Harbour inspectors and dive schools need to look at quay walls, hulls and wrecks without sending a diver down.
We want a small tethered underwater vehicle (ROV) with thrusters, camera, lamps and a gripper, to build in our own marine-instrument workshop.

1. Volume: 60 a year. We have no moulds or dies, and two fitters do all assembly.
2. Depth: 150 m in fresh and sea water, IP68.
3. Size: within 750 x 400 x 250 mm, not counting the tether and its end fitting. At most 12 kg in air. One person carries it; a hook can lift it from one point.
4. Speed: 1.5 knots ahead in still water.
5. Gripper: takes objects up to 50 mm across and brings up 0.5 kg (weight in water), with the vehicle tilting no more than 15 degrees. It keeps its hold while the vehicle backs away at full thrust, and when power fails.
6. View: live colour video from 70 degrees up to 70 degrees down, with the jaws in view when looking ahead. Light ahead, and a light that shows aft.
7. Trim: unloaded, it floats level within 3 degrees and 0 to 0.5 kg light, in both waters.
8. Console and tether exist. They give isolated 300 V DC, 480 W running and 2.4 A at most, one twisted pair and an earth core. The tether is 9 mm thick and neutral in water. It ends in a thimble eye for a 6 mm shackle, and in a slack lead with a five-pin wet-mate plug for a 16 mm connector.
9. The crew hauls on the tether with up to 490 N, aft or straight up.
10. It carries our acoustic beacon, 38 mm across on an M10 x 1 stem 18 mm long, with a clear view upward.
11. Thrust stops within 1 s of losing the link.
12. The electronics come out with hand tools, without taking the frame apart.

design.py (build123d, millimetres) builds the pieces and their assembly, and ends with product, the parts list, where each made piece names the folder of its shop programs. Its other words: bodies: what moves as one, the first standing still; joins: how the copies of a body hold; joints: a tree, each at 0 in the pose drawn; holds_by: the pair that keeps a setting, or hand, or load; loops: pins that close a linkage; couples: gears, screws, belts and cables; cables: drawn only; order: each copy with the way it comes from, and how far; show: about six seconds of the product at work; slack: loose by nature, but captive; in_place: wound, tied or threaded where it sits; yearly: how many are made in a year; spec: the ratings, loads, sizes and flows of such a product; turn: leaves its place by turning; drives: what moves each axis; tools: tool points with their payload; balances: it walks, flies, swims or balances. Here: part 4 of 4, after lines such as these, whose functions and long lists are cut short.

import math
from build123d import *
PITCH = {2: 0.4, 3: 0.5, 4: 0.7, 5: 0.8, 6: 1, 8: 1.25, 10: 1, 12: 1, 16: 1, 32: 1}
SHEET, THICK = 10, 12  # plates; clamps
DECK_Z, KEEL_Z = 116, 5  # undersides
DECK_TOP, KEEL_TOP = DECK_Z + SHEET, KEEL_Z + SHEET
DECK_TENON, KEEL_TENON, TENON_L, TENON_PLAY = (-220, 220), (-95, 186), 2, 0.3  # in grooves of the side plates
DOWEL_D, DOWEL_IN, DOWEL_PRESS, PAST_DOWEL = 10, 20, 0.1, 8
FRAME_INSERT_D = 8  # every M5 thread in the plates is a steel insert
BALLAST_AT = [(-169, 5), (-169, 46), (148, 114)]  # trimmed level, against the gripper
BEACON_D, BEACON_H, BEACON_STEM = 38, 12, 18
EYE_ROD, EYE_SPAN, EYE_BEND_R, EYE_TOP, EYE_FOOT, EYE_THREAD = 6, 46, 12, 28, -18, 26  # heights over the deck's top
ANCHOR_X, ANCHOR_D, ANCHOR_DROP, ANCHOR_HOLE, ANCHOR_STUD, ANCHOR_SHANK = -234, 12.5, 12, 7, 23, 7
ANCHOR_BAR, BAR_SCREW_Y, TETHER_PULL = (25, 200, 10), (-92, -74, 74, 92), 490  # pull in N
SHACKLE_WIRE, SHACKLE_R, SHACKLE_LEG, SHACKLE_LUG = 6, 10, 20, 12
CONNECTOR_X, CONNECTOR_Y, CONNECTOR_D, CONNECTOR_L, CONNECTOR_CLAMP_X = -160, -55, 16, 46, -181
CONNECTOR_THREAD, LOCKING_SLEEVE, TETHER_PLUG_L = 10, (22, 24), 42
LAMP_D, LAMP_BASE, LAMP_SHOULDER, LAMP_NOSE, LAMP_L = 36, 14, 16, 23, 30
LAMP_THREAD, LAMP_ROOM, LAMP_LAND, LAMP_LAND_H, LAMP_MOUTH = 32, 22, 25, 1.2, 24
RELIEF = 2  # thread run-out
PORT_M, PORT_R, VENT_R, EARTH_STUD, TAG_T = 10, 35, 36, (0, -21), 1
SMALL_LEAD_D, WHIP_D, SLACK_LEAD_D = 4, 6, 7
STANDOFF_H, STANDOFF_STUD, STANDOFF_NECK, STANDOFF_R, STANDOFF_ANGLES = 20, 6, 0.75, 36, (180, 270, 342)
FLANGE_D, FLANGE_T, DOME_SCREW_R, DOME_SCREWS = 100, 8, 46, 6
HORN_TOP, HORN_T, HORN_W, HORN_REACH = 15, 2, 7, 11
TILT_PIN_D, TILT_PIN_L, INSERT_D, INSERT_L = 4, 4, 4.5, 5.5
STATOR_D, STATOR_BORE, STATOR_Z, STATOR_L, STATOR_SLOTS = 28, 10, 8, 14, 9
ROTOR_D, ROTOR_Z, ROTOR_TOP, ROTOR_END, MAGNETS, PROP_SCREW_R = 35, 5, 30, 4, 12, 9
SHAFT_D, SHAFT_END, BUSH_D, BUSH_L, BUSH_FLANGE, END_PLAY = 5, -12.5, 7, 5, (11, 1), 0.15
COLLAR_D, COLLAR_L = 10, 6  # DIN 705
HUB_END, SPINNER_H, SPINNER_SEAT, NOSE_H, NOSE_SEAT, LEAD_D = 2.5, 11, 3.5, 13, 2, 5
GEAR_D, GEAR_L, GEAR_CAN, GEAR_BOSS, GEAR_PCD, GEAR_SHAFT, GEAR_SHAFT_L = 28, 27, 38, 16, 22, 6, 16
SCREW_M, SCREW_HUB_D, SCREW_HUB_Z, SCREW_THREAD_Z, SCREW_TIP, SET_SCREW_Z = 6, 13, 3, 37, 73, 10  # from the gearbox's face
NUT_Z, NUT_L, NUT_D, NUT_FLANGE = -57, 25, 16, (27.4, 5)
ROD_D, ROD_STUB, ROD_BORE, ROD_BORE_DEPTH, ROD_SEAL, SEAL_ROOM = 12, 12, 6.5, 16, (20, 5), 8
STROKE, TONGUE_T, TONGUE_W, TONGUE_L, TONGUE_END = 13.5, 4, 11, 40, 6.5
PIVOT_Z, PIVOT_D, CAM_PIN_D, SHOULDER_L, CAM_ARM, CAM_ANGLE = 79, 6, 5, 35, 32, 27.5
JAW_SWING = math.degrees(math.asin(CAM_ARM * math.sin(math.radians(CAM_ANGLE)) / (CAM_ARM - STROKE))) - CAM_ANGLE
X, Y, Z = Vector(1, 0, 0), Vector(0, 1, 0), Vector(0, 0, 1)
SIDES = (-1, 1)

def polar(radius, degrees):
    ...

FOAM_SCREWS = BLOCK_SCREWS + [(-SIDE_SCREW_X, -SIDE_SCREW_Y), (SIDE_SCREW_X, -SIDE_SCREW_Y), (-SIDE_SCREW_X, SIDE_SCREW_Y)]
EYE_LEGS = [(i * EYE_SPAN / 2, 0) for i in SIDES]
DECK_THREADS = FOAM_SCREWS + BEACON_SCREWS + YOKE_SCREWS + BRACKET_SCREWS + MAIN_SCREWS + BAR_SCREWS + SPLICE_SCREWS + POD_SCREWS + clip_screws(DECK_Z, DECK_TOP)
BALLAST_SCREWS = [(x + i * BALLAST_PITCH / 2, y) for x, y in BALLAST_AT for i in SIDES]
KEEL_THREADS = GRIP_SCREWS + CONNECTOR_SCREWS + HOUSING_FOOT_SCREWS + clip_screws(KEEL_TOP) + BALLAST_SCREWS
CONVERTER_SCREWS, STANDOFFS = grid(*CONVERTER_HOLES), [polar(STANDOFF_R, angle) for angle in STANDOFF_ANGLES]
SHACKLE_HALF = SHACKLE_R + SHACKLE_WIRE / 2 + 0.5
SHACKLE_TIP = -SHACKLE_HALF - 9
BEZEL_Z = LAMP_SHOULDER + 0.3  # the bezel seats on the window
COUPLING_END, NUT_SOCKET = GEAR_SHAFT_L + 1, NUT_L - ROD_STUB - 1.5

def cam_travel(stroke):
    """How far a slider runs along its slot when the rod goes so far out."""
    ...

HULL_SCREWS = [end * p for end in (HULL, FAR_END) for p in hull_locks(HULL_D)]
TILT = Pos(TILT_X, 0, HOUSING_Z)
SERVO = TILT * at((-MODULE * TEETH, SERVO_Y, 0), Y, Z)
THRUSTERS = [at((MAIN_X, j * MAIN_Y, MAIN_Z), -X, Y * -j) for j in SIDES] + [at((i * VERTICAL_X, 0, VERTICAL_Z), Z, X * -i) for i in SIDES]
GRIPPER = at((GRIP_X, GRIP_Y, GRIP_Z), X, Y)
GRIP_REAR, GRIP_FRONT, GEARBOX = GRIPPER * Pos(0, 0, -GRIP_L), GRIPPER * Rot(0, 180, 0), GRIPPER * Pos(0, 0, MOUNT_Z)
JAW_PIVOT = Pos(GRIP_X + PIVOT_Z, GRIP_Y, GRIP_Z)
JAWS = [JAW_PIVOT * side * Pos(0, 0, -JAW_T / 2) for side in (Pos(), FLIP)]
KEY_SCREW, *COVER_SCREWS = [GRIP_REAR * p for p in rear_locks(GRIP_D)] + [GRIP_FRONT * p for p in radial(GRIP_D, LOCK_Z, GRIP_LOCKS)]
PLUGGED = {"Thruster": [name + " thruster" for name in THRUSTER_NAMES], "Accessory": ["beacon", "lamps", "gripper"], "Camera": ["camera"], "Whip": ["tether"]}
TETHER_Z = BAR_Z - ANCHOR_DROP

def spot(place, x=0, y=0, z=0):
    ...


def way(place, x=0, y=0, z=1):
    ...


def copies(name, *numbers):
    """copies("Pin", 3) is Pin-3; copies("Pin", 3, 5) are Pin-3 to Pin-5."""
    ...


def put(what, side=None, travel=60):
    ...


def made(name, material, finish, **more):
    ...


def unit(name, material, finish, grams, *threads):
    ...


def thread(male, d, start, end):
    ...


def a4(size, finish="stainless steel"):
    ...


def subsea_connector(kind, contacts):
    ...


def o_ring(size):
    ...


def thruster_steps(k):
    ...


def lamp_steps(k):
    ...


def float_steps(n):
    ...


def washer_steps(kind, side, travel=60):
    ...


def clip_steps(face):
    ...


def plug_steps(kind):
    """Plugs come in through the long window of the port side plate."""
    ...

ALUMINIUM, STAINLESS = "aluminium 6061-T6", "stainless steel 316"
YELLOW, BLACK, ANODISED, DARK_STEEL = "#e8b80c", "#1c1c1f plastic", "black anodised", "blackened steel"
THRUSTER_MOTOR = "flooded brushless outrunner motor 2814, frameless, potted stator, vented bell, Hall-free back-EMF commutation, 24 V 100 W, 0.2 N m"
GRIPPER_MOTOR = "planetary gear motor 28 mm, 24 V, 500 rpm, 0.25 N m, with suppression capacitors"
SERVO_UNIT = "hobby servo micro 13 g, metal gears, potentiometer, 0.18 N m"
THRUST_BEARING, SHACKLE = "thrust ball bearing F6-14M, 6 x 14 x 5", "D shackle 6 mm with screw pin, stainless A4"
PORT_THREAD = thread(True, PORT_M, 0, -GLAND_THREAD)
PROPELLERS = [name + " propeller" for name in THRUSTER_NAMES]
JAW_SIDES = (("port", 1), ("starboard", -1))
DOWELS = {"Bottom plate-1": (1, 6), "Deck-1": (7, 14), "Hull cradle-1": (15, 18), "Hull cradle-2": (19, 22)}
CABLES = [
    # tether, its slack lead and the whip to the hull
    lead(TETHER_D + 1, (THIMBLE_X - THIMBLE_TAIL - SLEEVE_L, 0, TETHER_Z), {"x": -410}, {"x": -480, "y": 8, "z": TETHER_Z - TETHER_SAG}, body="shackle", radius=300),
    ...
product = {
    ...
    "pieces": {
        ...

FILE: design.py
        **made("Beacon bracket", STAINLESS, "stainless steel"),
        **made("Beacon guard ring", "acetal (POM)", "#101012 plastic"),
        **made("Lifting eye", STAINLESS, "stainless steel", threads=[thread(True, EYE_ROD, (*leg, EYE_FOOT), (*leg, EYE_FOOT + EYE_THREAD)) for leg in EYE_LEGS]),
        **made("Eye plate", STAINLESS, "stainless steel"),
        **made("Anchor bar", ALUMINIUM, ANODISED),
        **made("Tether anchor", STAINLESS, "stainless steel", threads=[thread(True, 8, -ANCHOR_STUD, -ANCHOR_SHANK)]),
        **made("Splice box", "PA12", "#38383a plastic"),
        **made("Lamp body", ALUMINIUM, "aluminium", threads=[thread(True, LAMP_THREAD, LAMP_SHOULDER + RELIEF, LAMP_NOSE)]),
        **made("Lamp bezel", ALUMINIUM, "aluminium", threads=[thread(False, LAMP_THREAD, BEZEL_Z, LAMP_NOSE)]),
        **made("Hull tube", ALUMINIUM, ANODISED),
        **made("Connector cap", ALUMINIUM, ANODISED),
        **made("Converter cap", ALUMINIUM, ANODISED),
        **made("Camera housing", ALUMINIUM, ANODISED),
        **made("Housing bracket", "aluminium 5052-H32", ANODISED),
        **made("Dome ring", ALUMINIUM, ANODISED),
        **made("Tray", "aluminium 3003-H14", "aluminium"),
        **made("Control board", "FR4", "green"),
        **made("Power board", "FR4", "green"),
        **made("Camera bracket", "PA12", BLACK),
        **made("Camera cradle", "PA12", BLACK),
        **made("Tilt pinion", "PA12", BLACK),
        **made("Nozzle", "PA12", BLACK),
        **made("Bearing tube", STAINLESS, "stainless steel"),
        **made("Right-hand propeller", "PA12", "#141c3c plastic"),
        **made("Left-hand propeller", "PA12", "#141c3c plastic"),
        **made("Tail cone", "PA12", "#3550b4 plastic"),
        **made("Nose cone", "PA12", BLACK),
        **made("Lead boot", "PA12", BLACK),
        **made("Thruster bracket", "aluminium 5052-H32", ANODISED),
        **made("Main thruster bracket", "aluminium 5052-H32", ANODISED),
        **made("Gripper tube", ALUMINIUM, ANODISED),
        **made("Gripper rear cover", ALUMINIUM, ANODISED),
        **made("Gripper front cover", ALUMINIUM, ANODISED),
        **made("Motor mount", ALUMINIUM, "aluminium"),
        **made("Lead screw", "stainless steel 303", "stainless steel", threads=[thread(True, SCREW_M, SCREW_THREAD_Z, SCREW_TIP)]),
        **made("Drive nut", "phosphor bronze", "bronze", threads=[thread(False, SCREW_M, 0, NUT_SOCKET - RELIEF), thread(False, PORT_M, NUT_SOCKET, NUT_L)]),
        **made("Push rod", STAINLESS, "stainless steel", threads=[thread(True, PORT_M, -ROD_STUB, -RELIEF)]),
        **made("Gripper head", ALUMINIUM, "grey anodised"),
        **made("Jaw", "acetal (POM)", "#dcd060 plastic"),
        **made("Cam slider", "phosphor bronze", "bronze"),
        **made("Converter board", "FR4", "green"),
        **made("Converter cover", "PC V0", "clear"),
        **made("Compass pod", "PA12", BLACK),

        "Thruster stator": unit(THRUSTER_MOTOR, "copper on silicon steel, in epoxy", "copper", 62),
        "Thruster rotor": unit(THRUSTER_MOTOR, "stainless steel 430", "steel", 68,
                               *[thread(False, 3, (i * PROP_SCREW_R, 0, ROTOR_TOP), (i * PROP_SCREW_R, 0, ROTOR_TOP - ROTOR_END)) for i in SIDES]),
        "Thruster bush": unit("flanged plain bush 5 x 7 x 5, flange 11, plastic, bore E10 after pressing", "acetal (POM)", "grey plastic", 0.2),
        "Shaft collar": unit("shaft collar DIN 705 A 5, stainless A4", STAINLESS, "stainless steel", 2.6, thread(False, 3, (SHAFT_D / 2, 0, 0), (COLLAR_D / 2, 0, 0))),
        "Gripper motor": unit(GRIPPER_MOTOR, "steel and zinc", "steel", 155,
                              *[thread(False, 3, (*polar(GEAR_PCD / 2, 45 + 90 * k), 0), (*polar(GEAR_PCD / 2, 45 + 90 * k), -5)) for k in range(4)]),
        "Gripper motor shaft": unit(GRIPPER_MOTOR, "steel C45", "steel", 5),
        "Thrust bearing seat": unit(THRUST_BEARING, "bearing steel 100Cr6", "steel", 1.4),
        "Thrust bearing race": unit(THRUST_BEARING, "bearing steel 100Cr6", "steel", 2),
        "Rod seal": unit("hydraulic rod seal 12 x 20 x 5, polyurethane u-cup, 400 bar", "polyurethane 93 shore a", "blue", 0.9),
        "Tilt servo": unit(SERVO_UNIT, "PA6-GF30", "black plastic", 12.7),
        "Tilt servo output": unit(SERVO_UNIT, "brass", "white plastic", 1.1, thread(False, 2, HORN_TOP, HORN_TOP - 5)),
        "Camera": unit("colour board camera 800 TVL, 0.1 lux, M12 lens of 120 degrees across, 12 V 1 W", "FR4 and glass", "#20402c plastic", 9),
        "Dome": unit("optical dome port 74 x 4.5 with rim, acrylic", "acrylic", "clear", 56),
        "Lamp window": unit("toughened glass disc 30 x 4", "glass", "clear", 7),
        "LED module": unit("LED module 24 V 6 W, 600 lm, with current regulator and lens", "aluminium", "white plastic", 3),
        "Converter": unit("isolated DC-DC converter half-brick, 300 V to 24 V, 700 W, solder pins, with current limit and thermal cut-out", "aluminium and epoxy", "dark grey plastic", 115),
        "Motor controller": unit("brushless speed controller ESC 24 V 20 A, reversing, plugged leads, on a heat spreader", "aluminium and FR4", "blue plastic", 18),
        "Modem": unit("tether modem module, video and serial data on one twisted pair, 24 V 2 W", "aluminium and FR4", "grey plastic", 28),
        "Compass": unit("compass and attitude sensor module, I2C, 5 V", "FR4", "blue plastic", 2),
        "Leak probe": unit("leak sensor probe, self-adhesive", "FR4", "white plastic", 0.5),
        "Desiccant bag": unit("silica gel bag 5 g, self-adhesive", "silica gel", "white plastic", 5),
        "Beacon": unit("acoustic positioning beacon, potted transducer, 24 V 2 W, 300 m", "epoxy", "#0c0c0e plastic", 32, thread(True, PORT_M, 0, -BEACON_STEM)),
        **{name: unit(f"penetrator M10 x 1, cable gland with compression seal for {d} mm, 300 m", STAINLESS, "stainless steel", 14, PORT_THREAD)
           for name, d in (("Penetrator", SMALL_LEAD_D), ("Camera penetrator", LEAD_D))},
        **subsea_connector("Thruster", "3 pins, 12 A"), **subsea_connector("Accessory", "2 pins, 12 A"),
        **subsea_connector("Camera", "8 pins, 3 A"), **subsea_connector("Whip", "5 pins, 600 V 5 A"),
        "Depth sensor": unit("pressure sensor 30 bar, M10 x 1, I2C, 5 V", STAINLESS, "stainless steel", 14, PORT_THREAD),
        "Vent plug": unit("vent and vacuum test plug M10 x 1", STAINLESS, "stainless steel", 15, PORT_THREAD),
        "Anode": unit("zinc anode 22 x 12 with M5 stud", "zinc", "zinc", 31, thread(True, 5, 0, -6)),
        "Tether connector": unit("wet-mate inline connector, pin half, moulded on its lead, 5 pins, 600 V 10 A", "epoxy", "black plastic", 18,
                                 thread(True, CONNECTOR_D, CONNECTOR_L - CONNECTOR_THREAD, CONNECTOR_L)),
        "Tether plug": unit("wet-mate inline connector, socket half with locking sleeve, moulded on its lead, 5 pins, 600 V 10 A", "epoxy", "black plastic", 20,
                            thread(False, CONNECTOR_D, 0, CONNECTOR_THREAD)),
        "Tether thimble": unit("tether termination: thimble eye with moulded sleeve, 2 kN", "aramid and epoxy", "#b8b060 plastic", 28),
        "Shackle": unit(SHACKLE, STAINLESS, "stainless steel", 22, thread(False, 6, (0, SHACKLE_HALF - SHACKLE_WIRE - 1, 0), (0, SHACKLE_HALF, 0))),
        "Shackle pin": unit(SHACKLE, STAINLESS, "stainless steel", 8, thread(True, 6, SHACKLE_TIP, SHACKLE_WIRE + 1 - SHACKLE_HALF)),
        "Splice potting": unit("epoxy potting resin", "epoxy", "#2a2a28 plastic", 13),
        "Compass potting": unit("epoxy potting resin", "epoxy", "#2a2a28 plastic", 8),
        "Lead potting": unit("epoxy potting resin", "epoxy", "#2a2a28 plastic", 1.3),
        "Frame insert": unit("self-tapping threaded insert M5, 8 x 10, stainless A4", STAINLESS, "stainless steel", 2.1,
                             {**thread(True, FRAME_INSERT_D, 0, SHEET), "pitch": -1}, thread(False, 5, 0, SHEET)),
        "Cross dowel": unit("cross dowel barrel nut M5, 10 x 10, slotted, stainless A4", STAINLESS, "stainless steel", 4.6, thread(False, 5, (0, -DOWEL_D / 2, 0), (0, DOWEL_D / 2, 0))),
        "Float washer": unit("large washer ISO7093 M5, 15 x 1, stainless A4", STAINLESS, DARK_STEEL, 1.2),
        "Pivot insert": unit("knurled press-in threaded insert M3 x 5.5, brass", "brass C360", "brass", 0.4, thread(False, 3, 0, INSERT_L)),
        "Earth tag": unit("crimp ring terminal M4, toothed, tinned copper", "copper", "tin", 0.6),
        "Lead grommet": unit("silicone wire seal grommet 5 x 4, flange 6.5 x 1.5, for three wires of 1.3", "silicone", "black rubber", 0.12),
        "Cable clip": unit("snap-in cable clip 5 mm, screw mount, nylon", "PA6", "black plastic", 0.6),
        "Small clip": unit("snap-in cable clip 4 mm, screw mount, nylon", "PA6", "black plastic", 0.5),
        "Whip clip": unit("snap-in cable clip 6 mm, screw mount, nylon", "PA6", "black plastic", 0.7),
        "Supply clip": unit("nylon P-clip 4 mm, 10 wide, M4, black", "PA6", "black plastic", 0.55),
        "Output clip": unit("nylon P-clip 7 mm, 10 wide, M4, black", "PA6", "black plastic", 0.7),
        "Standoff": unit("male-female hexagon standoff M3 x 20 + 6, 5.5 across flats, brass", "brass C360", "brass", 4.45,
                         thread(True, 3, -STANDOFF_NECK, -STANDOFF_STUD), thread(False, 3, STANDOFF_H, STANDOFF_H - STANDOFF_STUD)),
        "Stroke buffer": unit("rubber washer 12.2 x 16 x 3, 90 Shore A", "rubber NBR", "black rubber", 0.3),
        "Board spacer": unit("spacer sleeve 3.2 x 6 x 6, nylon", "PA6", "white plastic", 0.15),
        "Tall spacer": unit("spacer sleeve 3.2 x 6 x 18, nylon", "PA6", "white plastic", 0.4),
        "Float O-ring": o_ring("53x2"), "Window O-ring": o_ring("25x1.5"), "Hull O-ring": o_ring("90x2.5"),
        "Dome O-ring": o_ring("72x2"), "Port O-ring": o_ring("10x1.5"), "Cover O-ring": o_ring("27.5x2"),
        "Frame screw, thread lock": a4("ISO7380 M5x35"), "Bar screw, thread lock": a4("ISO7380 M5x20"), "Beacon screw": a4("ISO4762 M5x65"),
        "Splice box screw": a4("ISO7380 M5x10"), "Bracket screw, thread lock": a4("ISO7380 M5x12"), "Clip screw": a4("ISO7380 M5x10"),
        "Connector screw, thread lock": a4("ISO4762 M5x20"), "Cradle screw, thread lock": a4("ISO7380 M5x30"), "Strap screw, thread lock": a4("ISO4762 M5x30"),
        "Yoke screw, thread lock": a4("ISO4762 M5x40"), "Clamp screw, thread lock": a4("ISO4762 M5x40"), "Clamp washer": a4("ISO7089 M5"),
        "Ballast screw, thread lock": a4("ISO4762 M5x30"), "Float screw": a4("ISO4762 M5x40"),
        "Lamp screw, thread lock": a4("ISO4762 M4x50"), "Lamp washer": a4("ISO7089 M4"), "Tray screw": a4("ISO4762 M4x12"), "Earth screw": a4("ISO4762 M4x8"),
        "Hull screw": a4("ISO7380 M3x6"), "Cover screw": a4("ISO7380 M3x6"), "Key screw": a4("ISO4762 M3x6"), "Housing screw, thread lock": a4("ISO4762 M3x8"),
        "Module screw": a4("ISO4762 M3x8"), "Hub screw, thread lock": a4("ISO4762 M3x10"), "Mount screw, thread lock": a4("ISO4762 M3x40"),
        "Board screw": a4("ISO4762 M3x12"), "Nose screw, thread lock": a4("ISO4762 M3x12"), "Head screw, thread lock": a4("ISO4762 M3x12"),
        "Dome screw": a4("ISO4762 M3x16"), "Converter screw": a4("ISO4762 M3x20"), "Long board screw": a4("ISO4762 M3x25"),
        "LED screw": a4("ISO4762 M2x6"), "Horn screw, thread lock": a4("ISO4762 M2x6"),
        "Collar screw, thread lock": a4("ISO4026 M3x4"), "Coupling screw, thread lock": a4("ISO4026 M3x4"),
        "Servo screw": a4("TAPPING 2.2x9.5"), "Camera screw": a4("TAPPING 2.2x6.5"),
        "Foot screw": a4("TAPPING 3.5x9.5"),
        "Standoff screw": a4("ISO7380 M3x6"), "P-clip screw": a4("ISO4762 M4x8"), "P-clip washer": a4("ISO7089 M4"), "Pod screw": a4("ISO7380 M5x12"),
        "Tilt pivot screw, thread lock": unit("shoulder screw 4 x 4, M3, stainless", STAINLESS, "stainless steel", 1.8, thread(True, 3, -TILT_PIN_L, -TILT_PIN_L - 5)),
        "Pivot screw": unit("shoulder screw 6 x 35, M5, ISO 7379, stainless A4", STAINLESS, "stainless steel", 11.6, thread(True, 5, -SHOULDER_L, -SHOULDER_L - 9.5)),
        "Cam screw": unit("shoulder screw 5 x 35, M4, ISO 7379, stainless A4", STAINLESS, "stainless steel", 7.8, thread(True, 4, -SHOULDER_L, -SHOULDER_L - 8)),
        "Pivot nut": a4("ISO7040 M5"), "Bearing nut": a4("ISO7040 M6"), "Anchor nut": a4("ISO7040 M8"), "Anchor washer": a4("ISO7089 M8"),
        "Shackle nut": a4("ISO7040 M6"), "Eye nut, thread lock": a4("ISO4032 M6"), "Beacon nut, thread lock": a4("ISO4035 M10x1"),
        "Guide pin": a4("ISO2338 4x65"), "Cam nut": a4("ISO10511 M4"),
    },
    "bodies": {
        "frame": ["Bottom plate-1"],
        **{name: [f"Thruster rotor-{k + 1}", f"Shaft collar-{k + 1}", f"Collar screw, thread lock-{k + 1}", f"{('Right', 'Left')[k % 2]}-hand propeller-{k // 2 + 1}",
                  f"Tail cone-{k + 1}", *copies("Hub screw, thread lock", 2 * k + 1, 2 * k + 2)] for k, name in enumerate(PROPELLERS)},
        "camera": ["Camera cradle-1", "Camera-1", *copies("Camera screw", 1, 4), *copies("Pivot insert", 1, 2), *copies("Tilt pivot screw, thread lock", 1, 2)],
        "tilt pinion": ["Tilt servo output-1", "Tilt pinion-1", "Horn screw, thread lock-1"],
        "lead screw": ["Gripper motor shaft-1", "Lead screw-1", "Coupling screw, thread lock-1", "Bearing nut-1", *copies("Thrust bearing race", 1, 2)],
        "push rod": ["Drive nut-1", "Push rod-1", "Stroke buffer-1", "Cam screw-1", "Cam nut-1"],
        "port jaw": ["Jaw-1"],
        "starboard jaw": ["Jaw-2"],
        "port slider": ["Cam slider-1"],
        "starboard slider": ["Cam slider-2"],
        "shackle": ["Shackle-1", "Shackle pin-1", "Shackle nut-1", "Tether thimble-1"],
    },
    "joins": [
        *[[f"Float cap-{k + 1}", f"Float tube-{k // 2 + 1}", "glue"] for k in range(4)],
        *[[f"{end} yoke-1", tube, "clamp"] for end in ("Front", "Rear") for tube in copies("Float tube", 1, 2)],
        *[[strap, "Hull tube-1", "clamp"] for strap in copies("Hull strap", 1, 2)],
        *[[clamp, "Gripper tube-1", "clamp"] for clamp in copies("Gripper clamp", 1, 2)],
        ["Connector clamp-1", "Tether connector-1", "clamp"],
        *[[f"Thruster stator-{k + 1}", f"Bearing tube-{k + 1}", "glue"] for k in range(4)],
        *[[f"Lead grommet-{k + 1}", f"Bearing tube-{k + 1}", "press"] for k in range(4)],
        *[[f"Thruster bush-{k + 1}", f"Bearing tube-{k // 2 + 1}", "press"] for k in range(8)],
        *[[f"Lead potting-{k + 1}", f"Lead boot-{k + 1}", "glue"] for k in range(4)],
        *[[f"Lead boot-{k + 1}", f"Nozzle-{k + 1}", "glue"] for k in range(4)],
        *[[dowel, plate, "press"] for plate, numbers in DOWELS.items() for dowel in copies("Cross dowel", *numbers)],
        *[[insert, "Camera cradle-1", "press"] for insert in copies("Pivot insert", 1, 2)],
        ["Guide pin-1", "Motor mount-1", "press"], ["Splice potting-1", "Splice box-1", "glue"], ["Stroke buffer-1", "Drive nut-1", "glue"],
        ["Compass-1", "Compass pod-1", "glue"], ["Compass potting-1", "Compass pod-1", "glue"], ["Converter-1", "Converter board-1", "solder"],
        ["Leak probe-1", "Connector cap-1", "glue"], ["Desiccant bag-1", "Modem-1", "glue"],
        ["Tether thimble-1", "Shackle-1", "linked"],
    ],
    "joints": [
        *[{"name": name, "type": "hinge", "on": "frame", "moves": name, "at": list(spot(t, z=STATOR_Z)), "axis": list(way(t))} for name, t in zip(PROPELLERS, THRUSTERS)],
        {"name": "camera tilt", "type": "hinge", "on": "frame", "moves": "camera", "at": list(TILT.position), "axis": [0, -1, 0], "range": [-90, 90]},
        {"name": "tilt pinion", "type": "hinge", "on": "frame", "moves": "tilt pinion", "at": list(SERVO.position), "axis": [0, -1, 0]},
        {"name": "shackle", "type": "hinge", "on": "frame", "moves": "shackle", "at": [ANCHOR_X, 0, TETHER_Z], "axis": [0, 1, 0], "slack": True, "holds_by": "load"},  # the thimble also swings in the bow
        {"name": "grip", "type": "slide", "on": "frame", "moves": "push rod", "at": list(GRIPPER.position), "axis": [1, 0, 0], "range": [0, STROKE]},
        {"name": "lead screw", "type": "hinge", "on": "frame", "moves": "lead screw", "at": list(GEARBOX.position), "axis": [-1, 0, 0]},
        *[{"name": side + " jaw", "type": "hinge", "on": "frame", "moves": side + " jaw", "at": list(JAW_PIVOT.position), "axis": [0, 0, j], "range": [0, math.ceil(JAW_SWING)]}
          for side, j in JAW_SIDES],
        *[{"name": side + " slider", "type": "slide", "on": side + " jaw", "moves": side + " slider", "at": list(spot(JAW_PIVOT, -CAM_ARM)), "axis": [*polar(1, j * CAM_ANGLE), 0],
           "range": [0, math.ceil(cam_travel(STROKE))]} for side, j in JAW_SIDES],
    ],
    "loops": [{"between": [side + " slider", "push rod"], "at": list(spot(JAW_PIVOT, -CAM_ARM)), "axis": [0, 0, 1]} for side, j in JAW_SIDES],
    "couples": [{"follows": "lead screw", "drive": "grip", "ratio": 360 / PITCH[SCREW_M], "between": ["Lead screw-1", "Drive nut-1"]},
                {"follows": "tilt pinion", "drive": "camera tilt", "ratio": -1, "between": ["Tilt pinion-1", "Camera cradle-1"]}],
    "drives": [
        *[{"joint": name, "by": [f"Thruster stator-{k + 1}", f"Thruster rotor-{k + 1}"], "rated": 0.2, "peak": 0.3, "speed": 21000} for k, name in enumerate(PROPELLERS)],
        {"joint": "camera tilt", "by": ["Tilt servo-1", "Tilt servo output-1"], "rated": 0.06, "peak": 0.18, "speed": 60},
        {"joint": "grip", "by": ["Gripper motor-1", "Gripper motor shaft-1"], "rated": 440, "peak": 520, "speed": 8.3},  # M6 x 1 at 28 % locks itself
    ],
    "tools": [{"on": "Jaw-1", "at": list(spot(JAW_PIVOT, 71)), "payload_kg": 0.5}],  # weight in water
    "balances": True,  # it swims
    "cables": CABLES,
    "order": [
        *[thruster_steps(k) for k in range(4)],
        *[lamp_steps(k) for k in range(3)],
        *float_steps(1), *float_steps(2),
        {"group": "front yoke", "steps": [put("Front yoke-1"), put("@lamp 1", Z), put("@lamp 2", Z), put(copies("Lamp washer", 1, 2), -Z),
                                          put(copies("Lamp screw, thread lock", 1, 2), -Z, 70)]},
        {"group": "rear yoke", "steps": [put("Rear yoke-1"), put("@lamp 3", Z), put("Lamp washer-3", -Z), put("Lamp screw, thread lock-3", -Z, 70)]},
        {"group": "beacon", "steps": [put("Beacon bracket-1"), put("Beacon guard ring-1", Z), put("Beacon-1", Z), put("Beacon nut, thread lock-1", -Z)]},  # its plug is moulded on after this
        {"group": "gripper drive", "steps": [
            put("Motor mount-1"), put(["Thrust bearing seat-1", "Thrust bearing race-1"], -X), put("Lead screw-1", -X, 90),
            put(["Thrust bearing seat-2", "Thrust bearing race-2"], X), put("Bearing nut-1", X), put(["Gripper motor-1", "Gripper motor shaft-1"], -X),
            put(copies("Mount screw, thread lock", 1, 4), X, 90), put("Coupling screw, thread lock-1", Y), put("Guide pin-1", X), put("Drive nut-1", X), put("Push rod-1", X),
            put("Stroke buffer-1", X, 100)]},
        {"group": "gripper front cover", "steps": [put("Gripper front cover-1"), put("Cover O-ring-2", -X)]},
        {"group": "gripper rear cover", "steps": [put("Gripper rear cover-1"), put("Cover O-ring-1", X), put("Port O-ring-4", -X), put("Penetrator-4", -X)]},
        *[{"group": f"jaw {n}", "steps": [put(f"Jaw-{n}"), put(f"Cam slider-{n}", way(JAWS[n - 1]))]} for n in (1, 2)],
        {"group": "gripper", "steps": [
            put("Gripper tube-1"), put("@gripper drive", X, 200), put("@gripper front cover", X, 140), put("@gripper rear cover", -X),
            *[put(f"Cover screw-{k + 1}", way(p)) for k, p in enumerate(COVER_SCREWS)], put("Key screw-1", -Z),
            put("Rod seal-1", X), put("Gripper head-1", X), put(copies("Head screw, thread lock", 1, 4), X, 80), put("@jaw 1", Y), put("@jaw 2", -Y),
            put(["Cam screw-1", "Pivot screw-1"], Z), put(["Cam nut-1", "Pivot nut-1"], -Z)]},
        {"group": "servo", "steps": [put(["Tilt servo-1", "Tilt servo output-1"]), put("Tilt pinion-1", Y), put("Horn screw, thread lock-1", Y)]},
        {"group": "camera cradle", "steps": [put("Camera cradle-1"), put("Pivot insert-1", -Y), put("Pivot insert-2", Y), put("Camera-1", X), put(copies("Camera screw", 1, 4), X)]},
        {"group": "camera", "steps": [
            put("Camera bracket-1"), put("@servo", X), put(copies("Servo screw", 1, 2), -Y), put("@camera cradle", X),
            put("Tilt pivot screw, thread lock-1", -Y), put("Tilt pivot screw, thread lock-2", Y)]},
        {"group": "compass", "steps": [put("Compass pod-1"), put("Compass-1", -Z), {"put": ["Compass potting-1"], "in_place": "poured"}]},  # potted on the bench, mouth up
        {"group": "camera housing", "steps": [
            put("Camera housing-1"), put(["Port O-ring-5", "Port O-ring-17"], -X), put(["Camera penetrator-1", "Penetrator-5"], -X), put("@camera", X), put(copies("Module screw", 11, 12), X),
            put("Dome O-ring-1", X), put("Dome-1", X), put("Dome ring-1", X), put(copies("Dome screw", 1, DOME_SCREWS), X)]},
        {"group": "electronics", "steps": [
            put("Connector cap-1"), put("Hull O-ring-1", -Y), put("Hull O-ring-2", -Y), put(copies("Port O-ring", 7, 16), Y),
            put([*[socket for kind, names in PLUGGED.items() for socket in copies(kind + " socket", 1, len(names))], "Depth sensor-1"], Y), put("Anode-1", Y),
            put("Earth tag-1", -Y), put("Earth screw-1", -Y), put("Leak probe-1", -Y), put("Tray-1", -Y), put(copies("Tray screw", 1, 2), -Y, 160),
            put("Modem-1", -Z), put(copies("Module screw", 9, 10), -Z), put("Desiccant bag-1", -Z), put(copies("Motor controller", 1, 4), Z), put(copies("Module screw", 1, 8), Z),
            put(copies("Board spacer", 1, 4), -Z), put("Power board-1", -Z), put(copies("Board screw", 1, 4), -Z),
            put(["Supply clip-1", "Output clip-1"], Z), put(copies("P-clip washer", 1, 2), Z), put(copies("P-clip screw", 1, 2), Z),
            put(copies("Tall spacer", 1, 4), Z), put("Control board-1", Z), put(copies("Long board screw", 1, 4), Z)]},

        {"group": "converter", "steps": [
            put("Converter cap-1"), put("Hull O-ring-3", Y), put("Hull O-ring-4", Y), put("Port O-ring-6", -Y), put("Vent plug-1", -Y),
            put(copies("Standoff", 1, len(STANDOFFS)), Y), put("Converter-1", Y), put("Converter board-1", Y), put(copies("Converter screw", 1, 4), Y),
            put("Converter cover-1", Y), put(copies("Standoff screw", 1, len(STANDOFFS)), Y)]},
        {"group": "hull", "steps": [  # the converter is plugged in outside the tube's mouth; the O-rings are greased, and the hull is vacuum-tested on the bench
            put("Hull tube-1"), put("@electronics", Y, 160), put("@converter", -Y), *[put(f"Hull screw-{k + 1}", way(p)) for k, p in enumerate(HULL_SCREWS)]]},
        *[{"group": f"cradle {n}", "steps": [put(f"Hull cradle-{n}"), put(copies("Cross dowel", *DOWELS[f"Hull cradle-{n}"]), Y)]} for n in (1, 2)],
        {"group": "anchor", "steps": [put("Anchor bar-1"), put("Tether anchor-1", -Z), put("Anchor washer-1", Z), put("Anchor nut-1", Z)]},
        {"group": "deck", "steps": [
            put("Deck-1"), put(copies("Frame insert", 1, len(DECK_THREADS)), Z), put(copies("Cross dowel", *DOWELS["Deck-1"]), -Z),
            {"group": "lifting eye", "steps": [put("Lifting eye-1"), put(copies("Eye nut, thread lock", 1, 2), -Z)]},
            put("Eye plate-1", Z), put("@lifting eye", Z), put("Eye plate-2", -Z), put(copies("Eye nut, thread lock", 3, 4), -Z),
            *clip_steps(DECK_TOP), *clip_steps(DECK_Z),
            put("@anchor", -Z), put(copies("Bar screw, thread lock", 1, 4), -Z),
            put("@cradle 1", -Z, 70), put("@cradle 2", -Z, 70), *washer_steps("Cradle", Z),
            put("@starboard thruster", -Z, 100), put("@port thruster", -Z, 100), put(copies("Bracket screw, thread lock", 5, 8), -Z, 100),
            put("@rear thruster", Z, 70), put("@front thruster", Z, 70), put(copies("Bracket screw, thread lock", 1, 4), Z),
            put("Splice box-1", Z), put(copies("Splice box screw", 1, 2), Z),
            put("@float 1", Z, 70), put("@float 2", Z, 70), put("@front yoke", Z, 100), put("@rear yoke", Z, 100), *washer_steps("Yoke", Z, 100),
            {"put": ["Splice potting-1"], "in_place": "poured"},
            put([*copies("Corner float", 1, 4), "Starboard float-1", "Port float-1"], Z, 100),
            put(copies("Float washer", 1, len(FOAM_SCREWS)), Z, 100), put(copies("Float screw", 1, len(FOAM_SCREWS)), Z, 100),
            put("@beacon", Z), put(copies("Beacon screw", 1, 2), Z, 100)]},
        {"group": "tether end", "steps": [
            put("Shackle-1"), {**put("Tether thimble-1", X), "turn": {"at": [ANCHOR_X - SHACKLE_LEG, 0, TETHER_Z], "axis": [0, 0, 1], "angle": 90}}]},
        put("Bottom plate-1"), put(copies("Frame insert", len(DECK_THREADS) + 1, len(DECK_THREADS + KEEL_THREADS)), Z), put(copies("Cross dowel", *DOWELS["Bottom plate-1"]), -Z),
        put(copies("Ballast weight", 1, len(BALLAST_AT)), Z), put(copies("Ballast screw, thread lock", 1, len(BALLAST_SCREWS)), Z, 70),
        *clip_steps(KEEL_TOP),
        put("Housing bracket-1", Z), put(copies("Bracket screw, thread lock", 9, 10), Z, 70), put("@camera housing", X), put(copies("Housing screw, thread lock", 1, 4), -X),
        put("@gripper", Z, 110), put(copies("Gripper clamp", 1, 2), Z, 110), *washer_steps("Clamp", Z, 110),
        put("Tether connector-1", Z, 110), put("Connector clamp-1", Z, 110), *washer_steps("Connector", Z, 110),
        put("Starboard side plate-1", -Y), put(copies("Frame screw, thread lock", 1, 3), -Y),
        {"put": ["@deck"], "path": [[0, 2 * TENON_L, 0], [0, 0, 200]]}, put(copies("Frame screw, thread lock", 7, 10), -Y),
        {"put": ["@compass"], "path": [[0, 0, -10], [0, 110, 0]]}, put(copies("Pod screw", 1, 2), -Z, 130),
        put("Port side plate-1", Y), put(copies("Frame screw, thread lock", 4, 6) + copies("Frame screw, thread lock", 11, 14), Y),
        put("@hull", -Z, 130), put(copies("Hull strap", 1, 2), -Z, 70), *washer_steps("Strap", -Z, 90),
        *[step for kind in PLUGGED for step in plug_steps(kind)], put("Tether plug-1", -X),
        put("@tether end", -X), put("Shackle pin-1", -Y, 45), put("Shackle nut-1", Y, 30),
    ],
    "show": [
        {"move": {"rear propeller": -1080, "front propeller": 1080}, "seconds": 1.2, "steady": True},
        {"light": True, "seconds": 0.3},
        {"move": {"starboard propeller": -1080, "port propeller": 1080, "camera tilt": 45}, "seconds": 1.2},
        {"move": {"starboard propeller": -1800, "port propeller": 360, "camera tilt": -60, "grip": STROKE}, "seconds": 1.7},
        {"move": {"grip": 0, "camera tilt": -15}, "seconds": 1.7},
        {"move": {"rear propeller": 0, "front propeller": 0, "camera tilt": 0}, "seconds": 1.2},
    ],
    "spec": {"grams": 9550, "depth_m": 150, "volts": 300, "watts": 480, "ip": 68,
             "loads": [{"on": "Tether anchor-1", "newtons": TETHER_PULL, "way": list(pull), "at": [ANCHOR_X, 0, TETHER_Z]} for pull in (-X, Z)]},
}
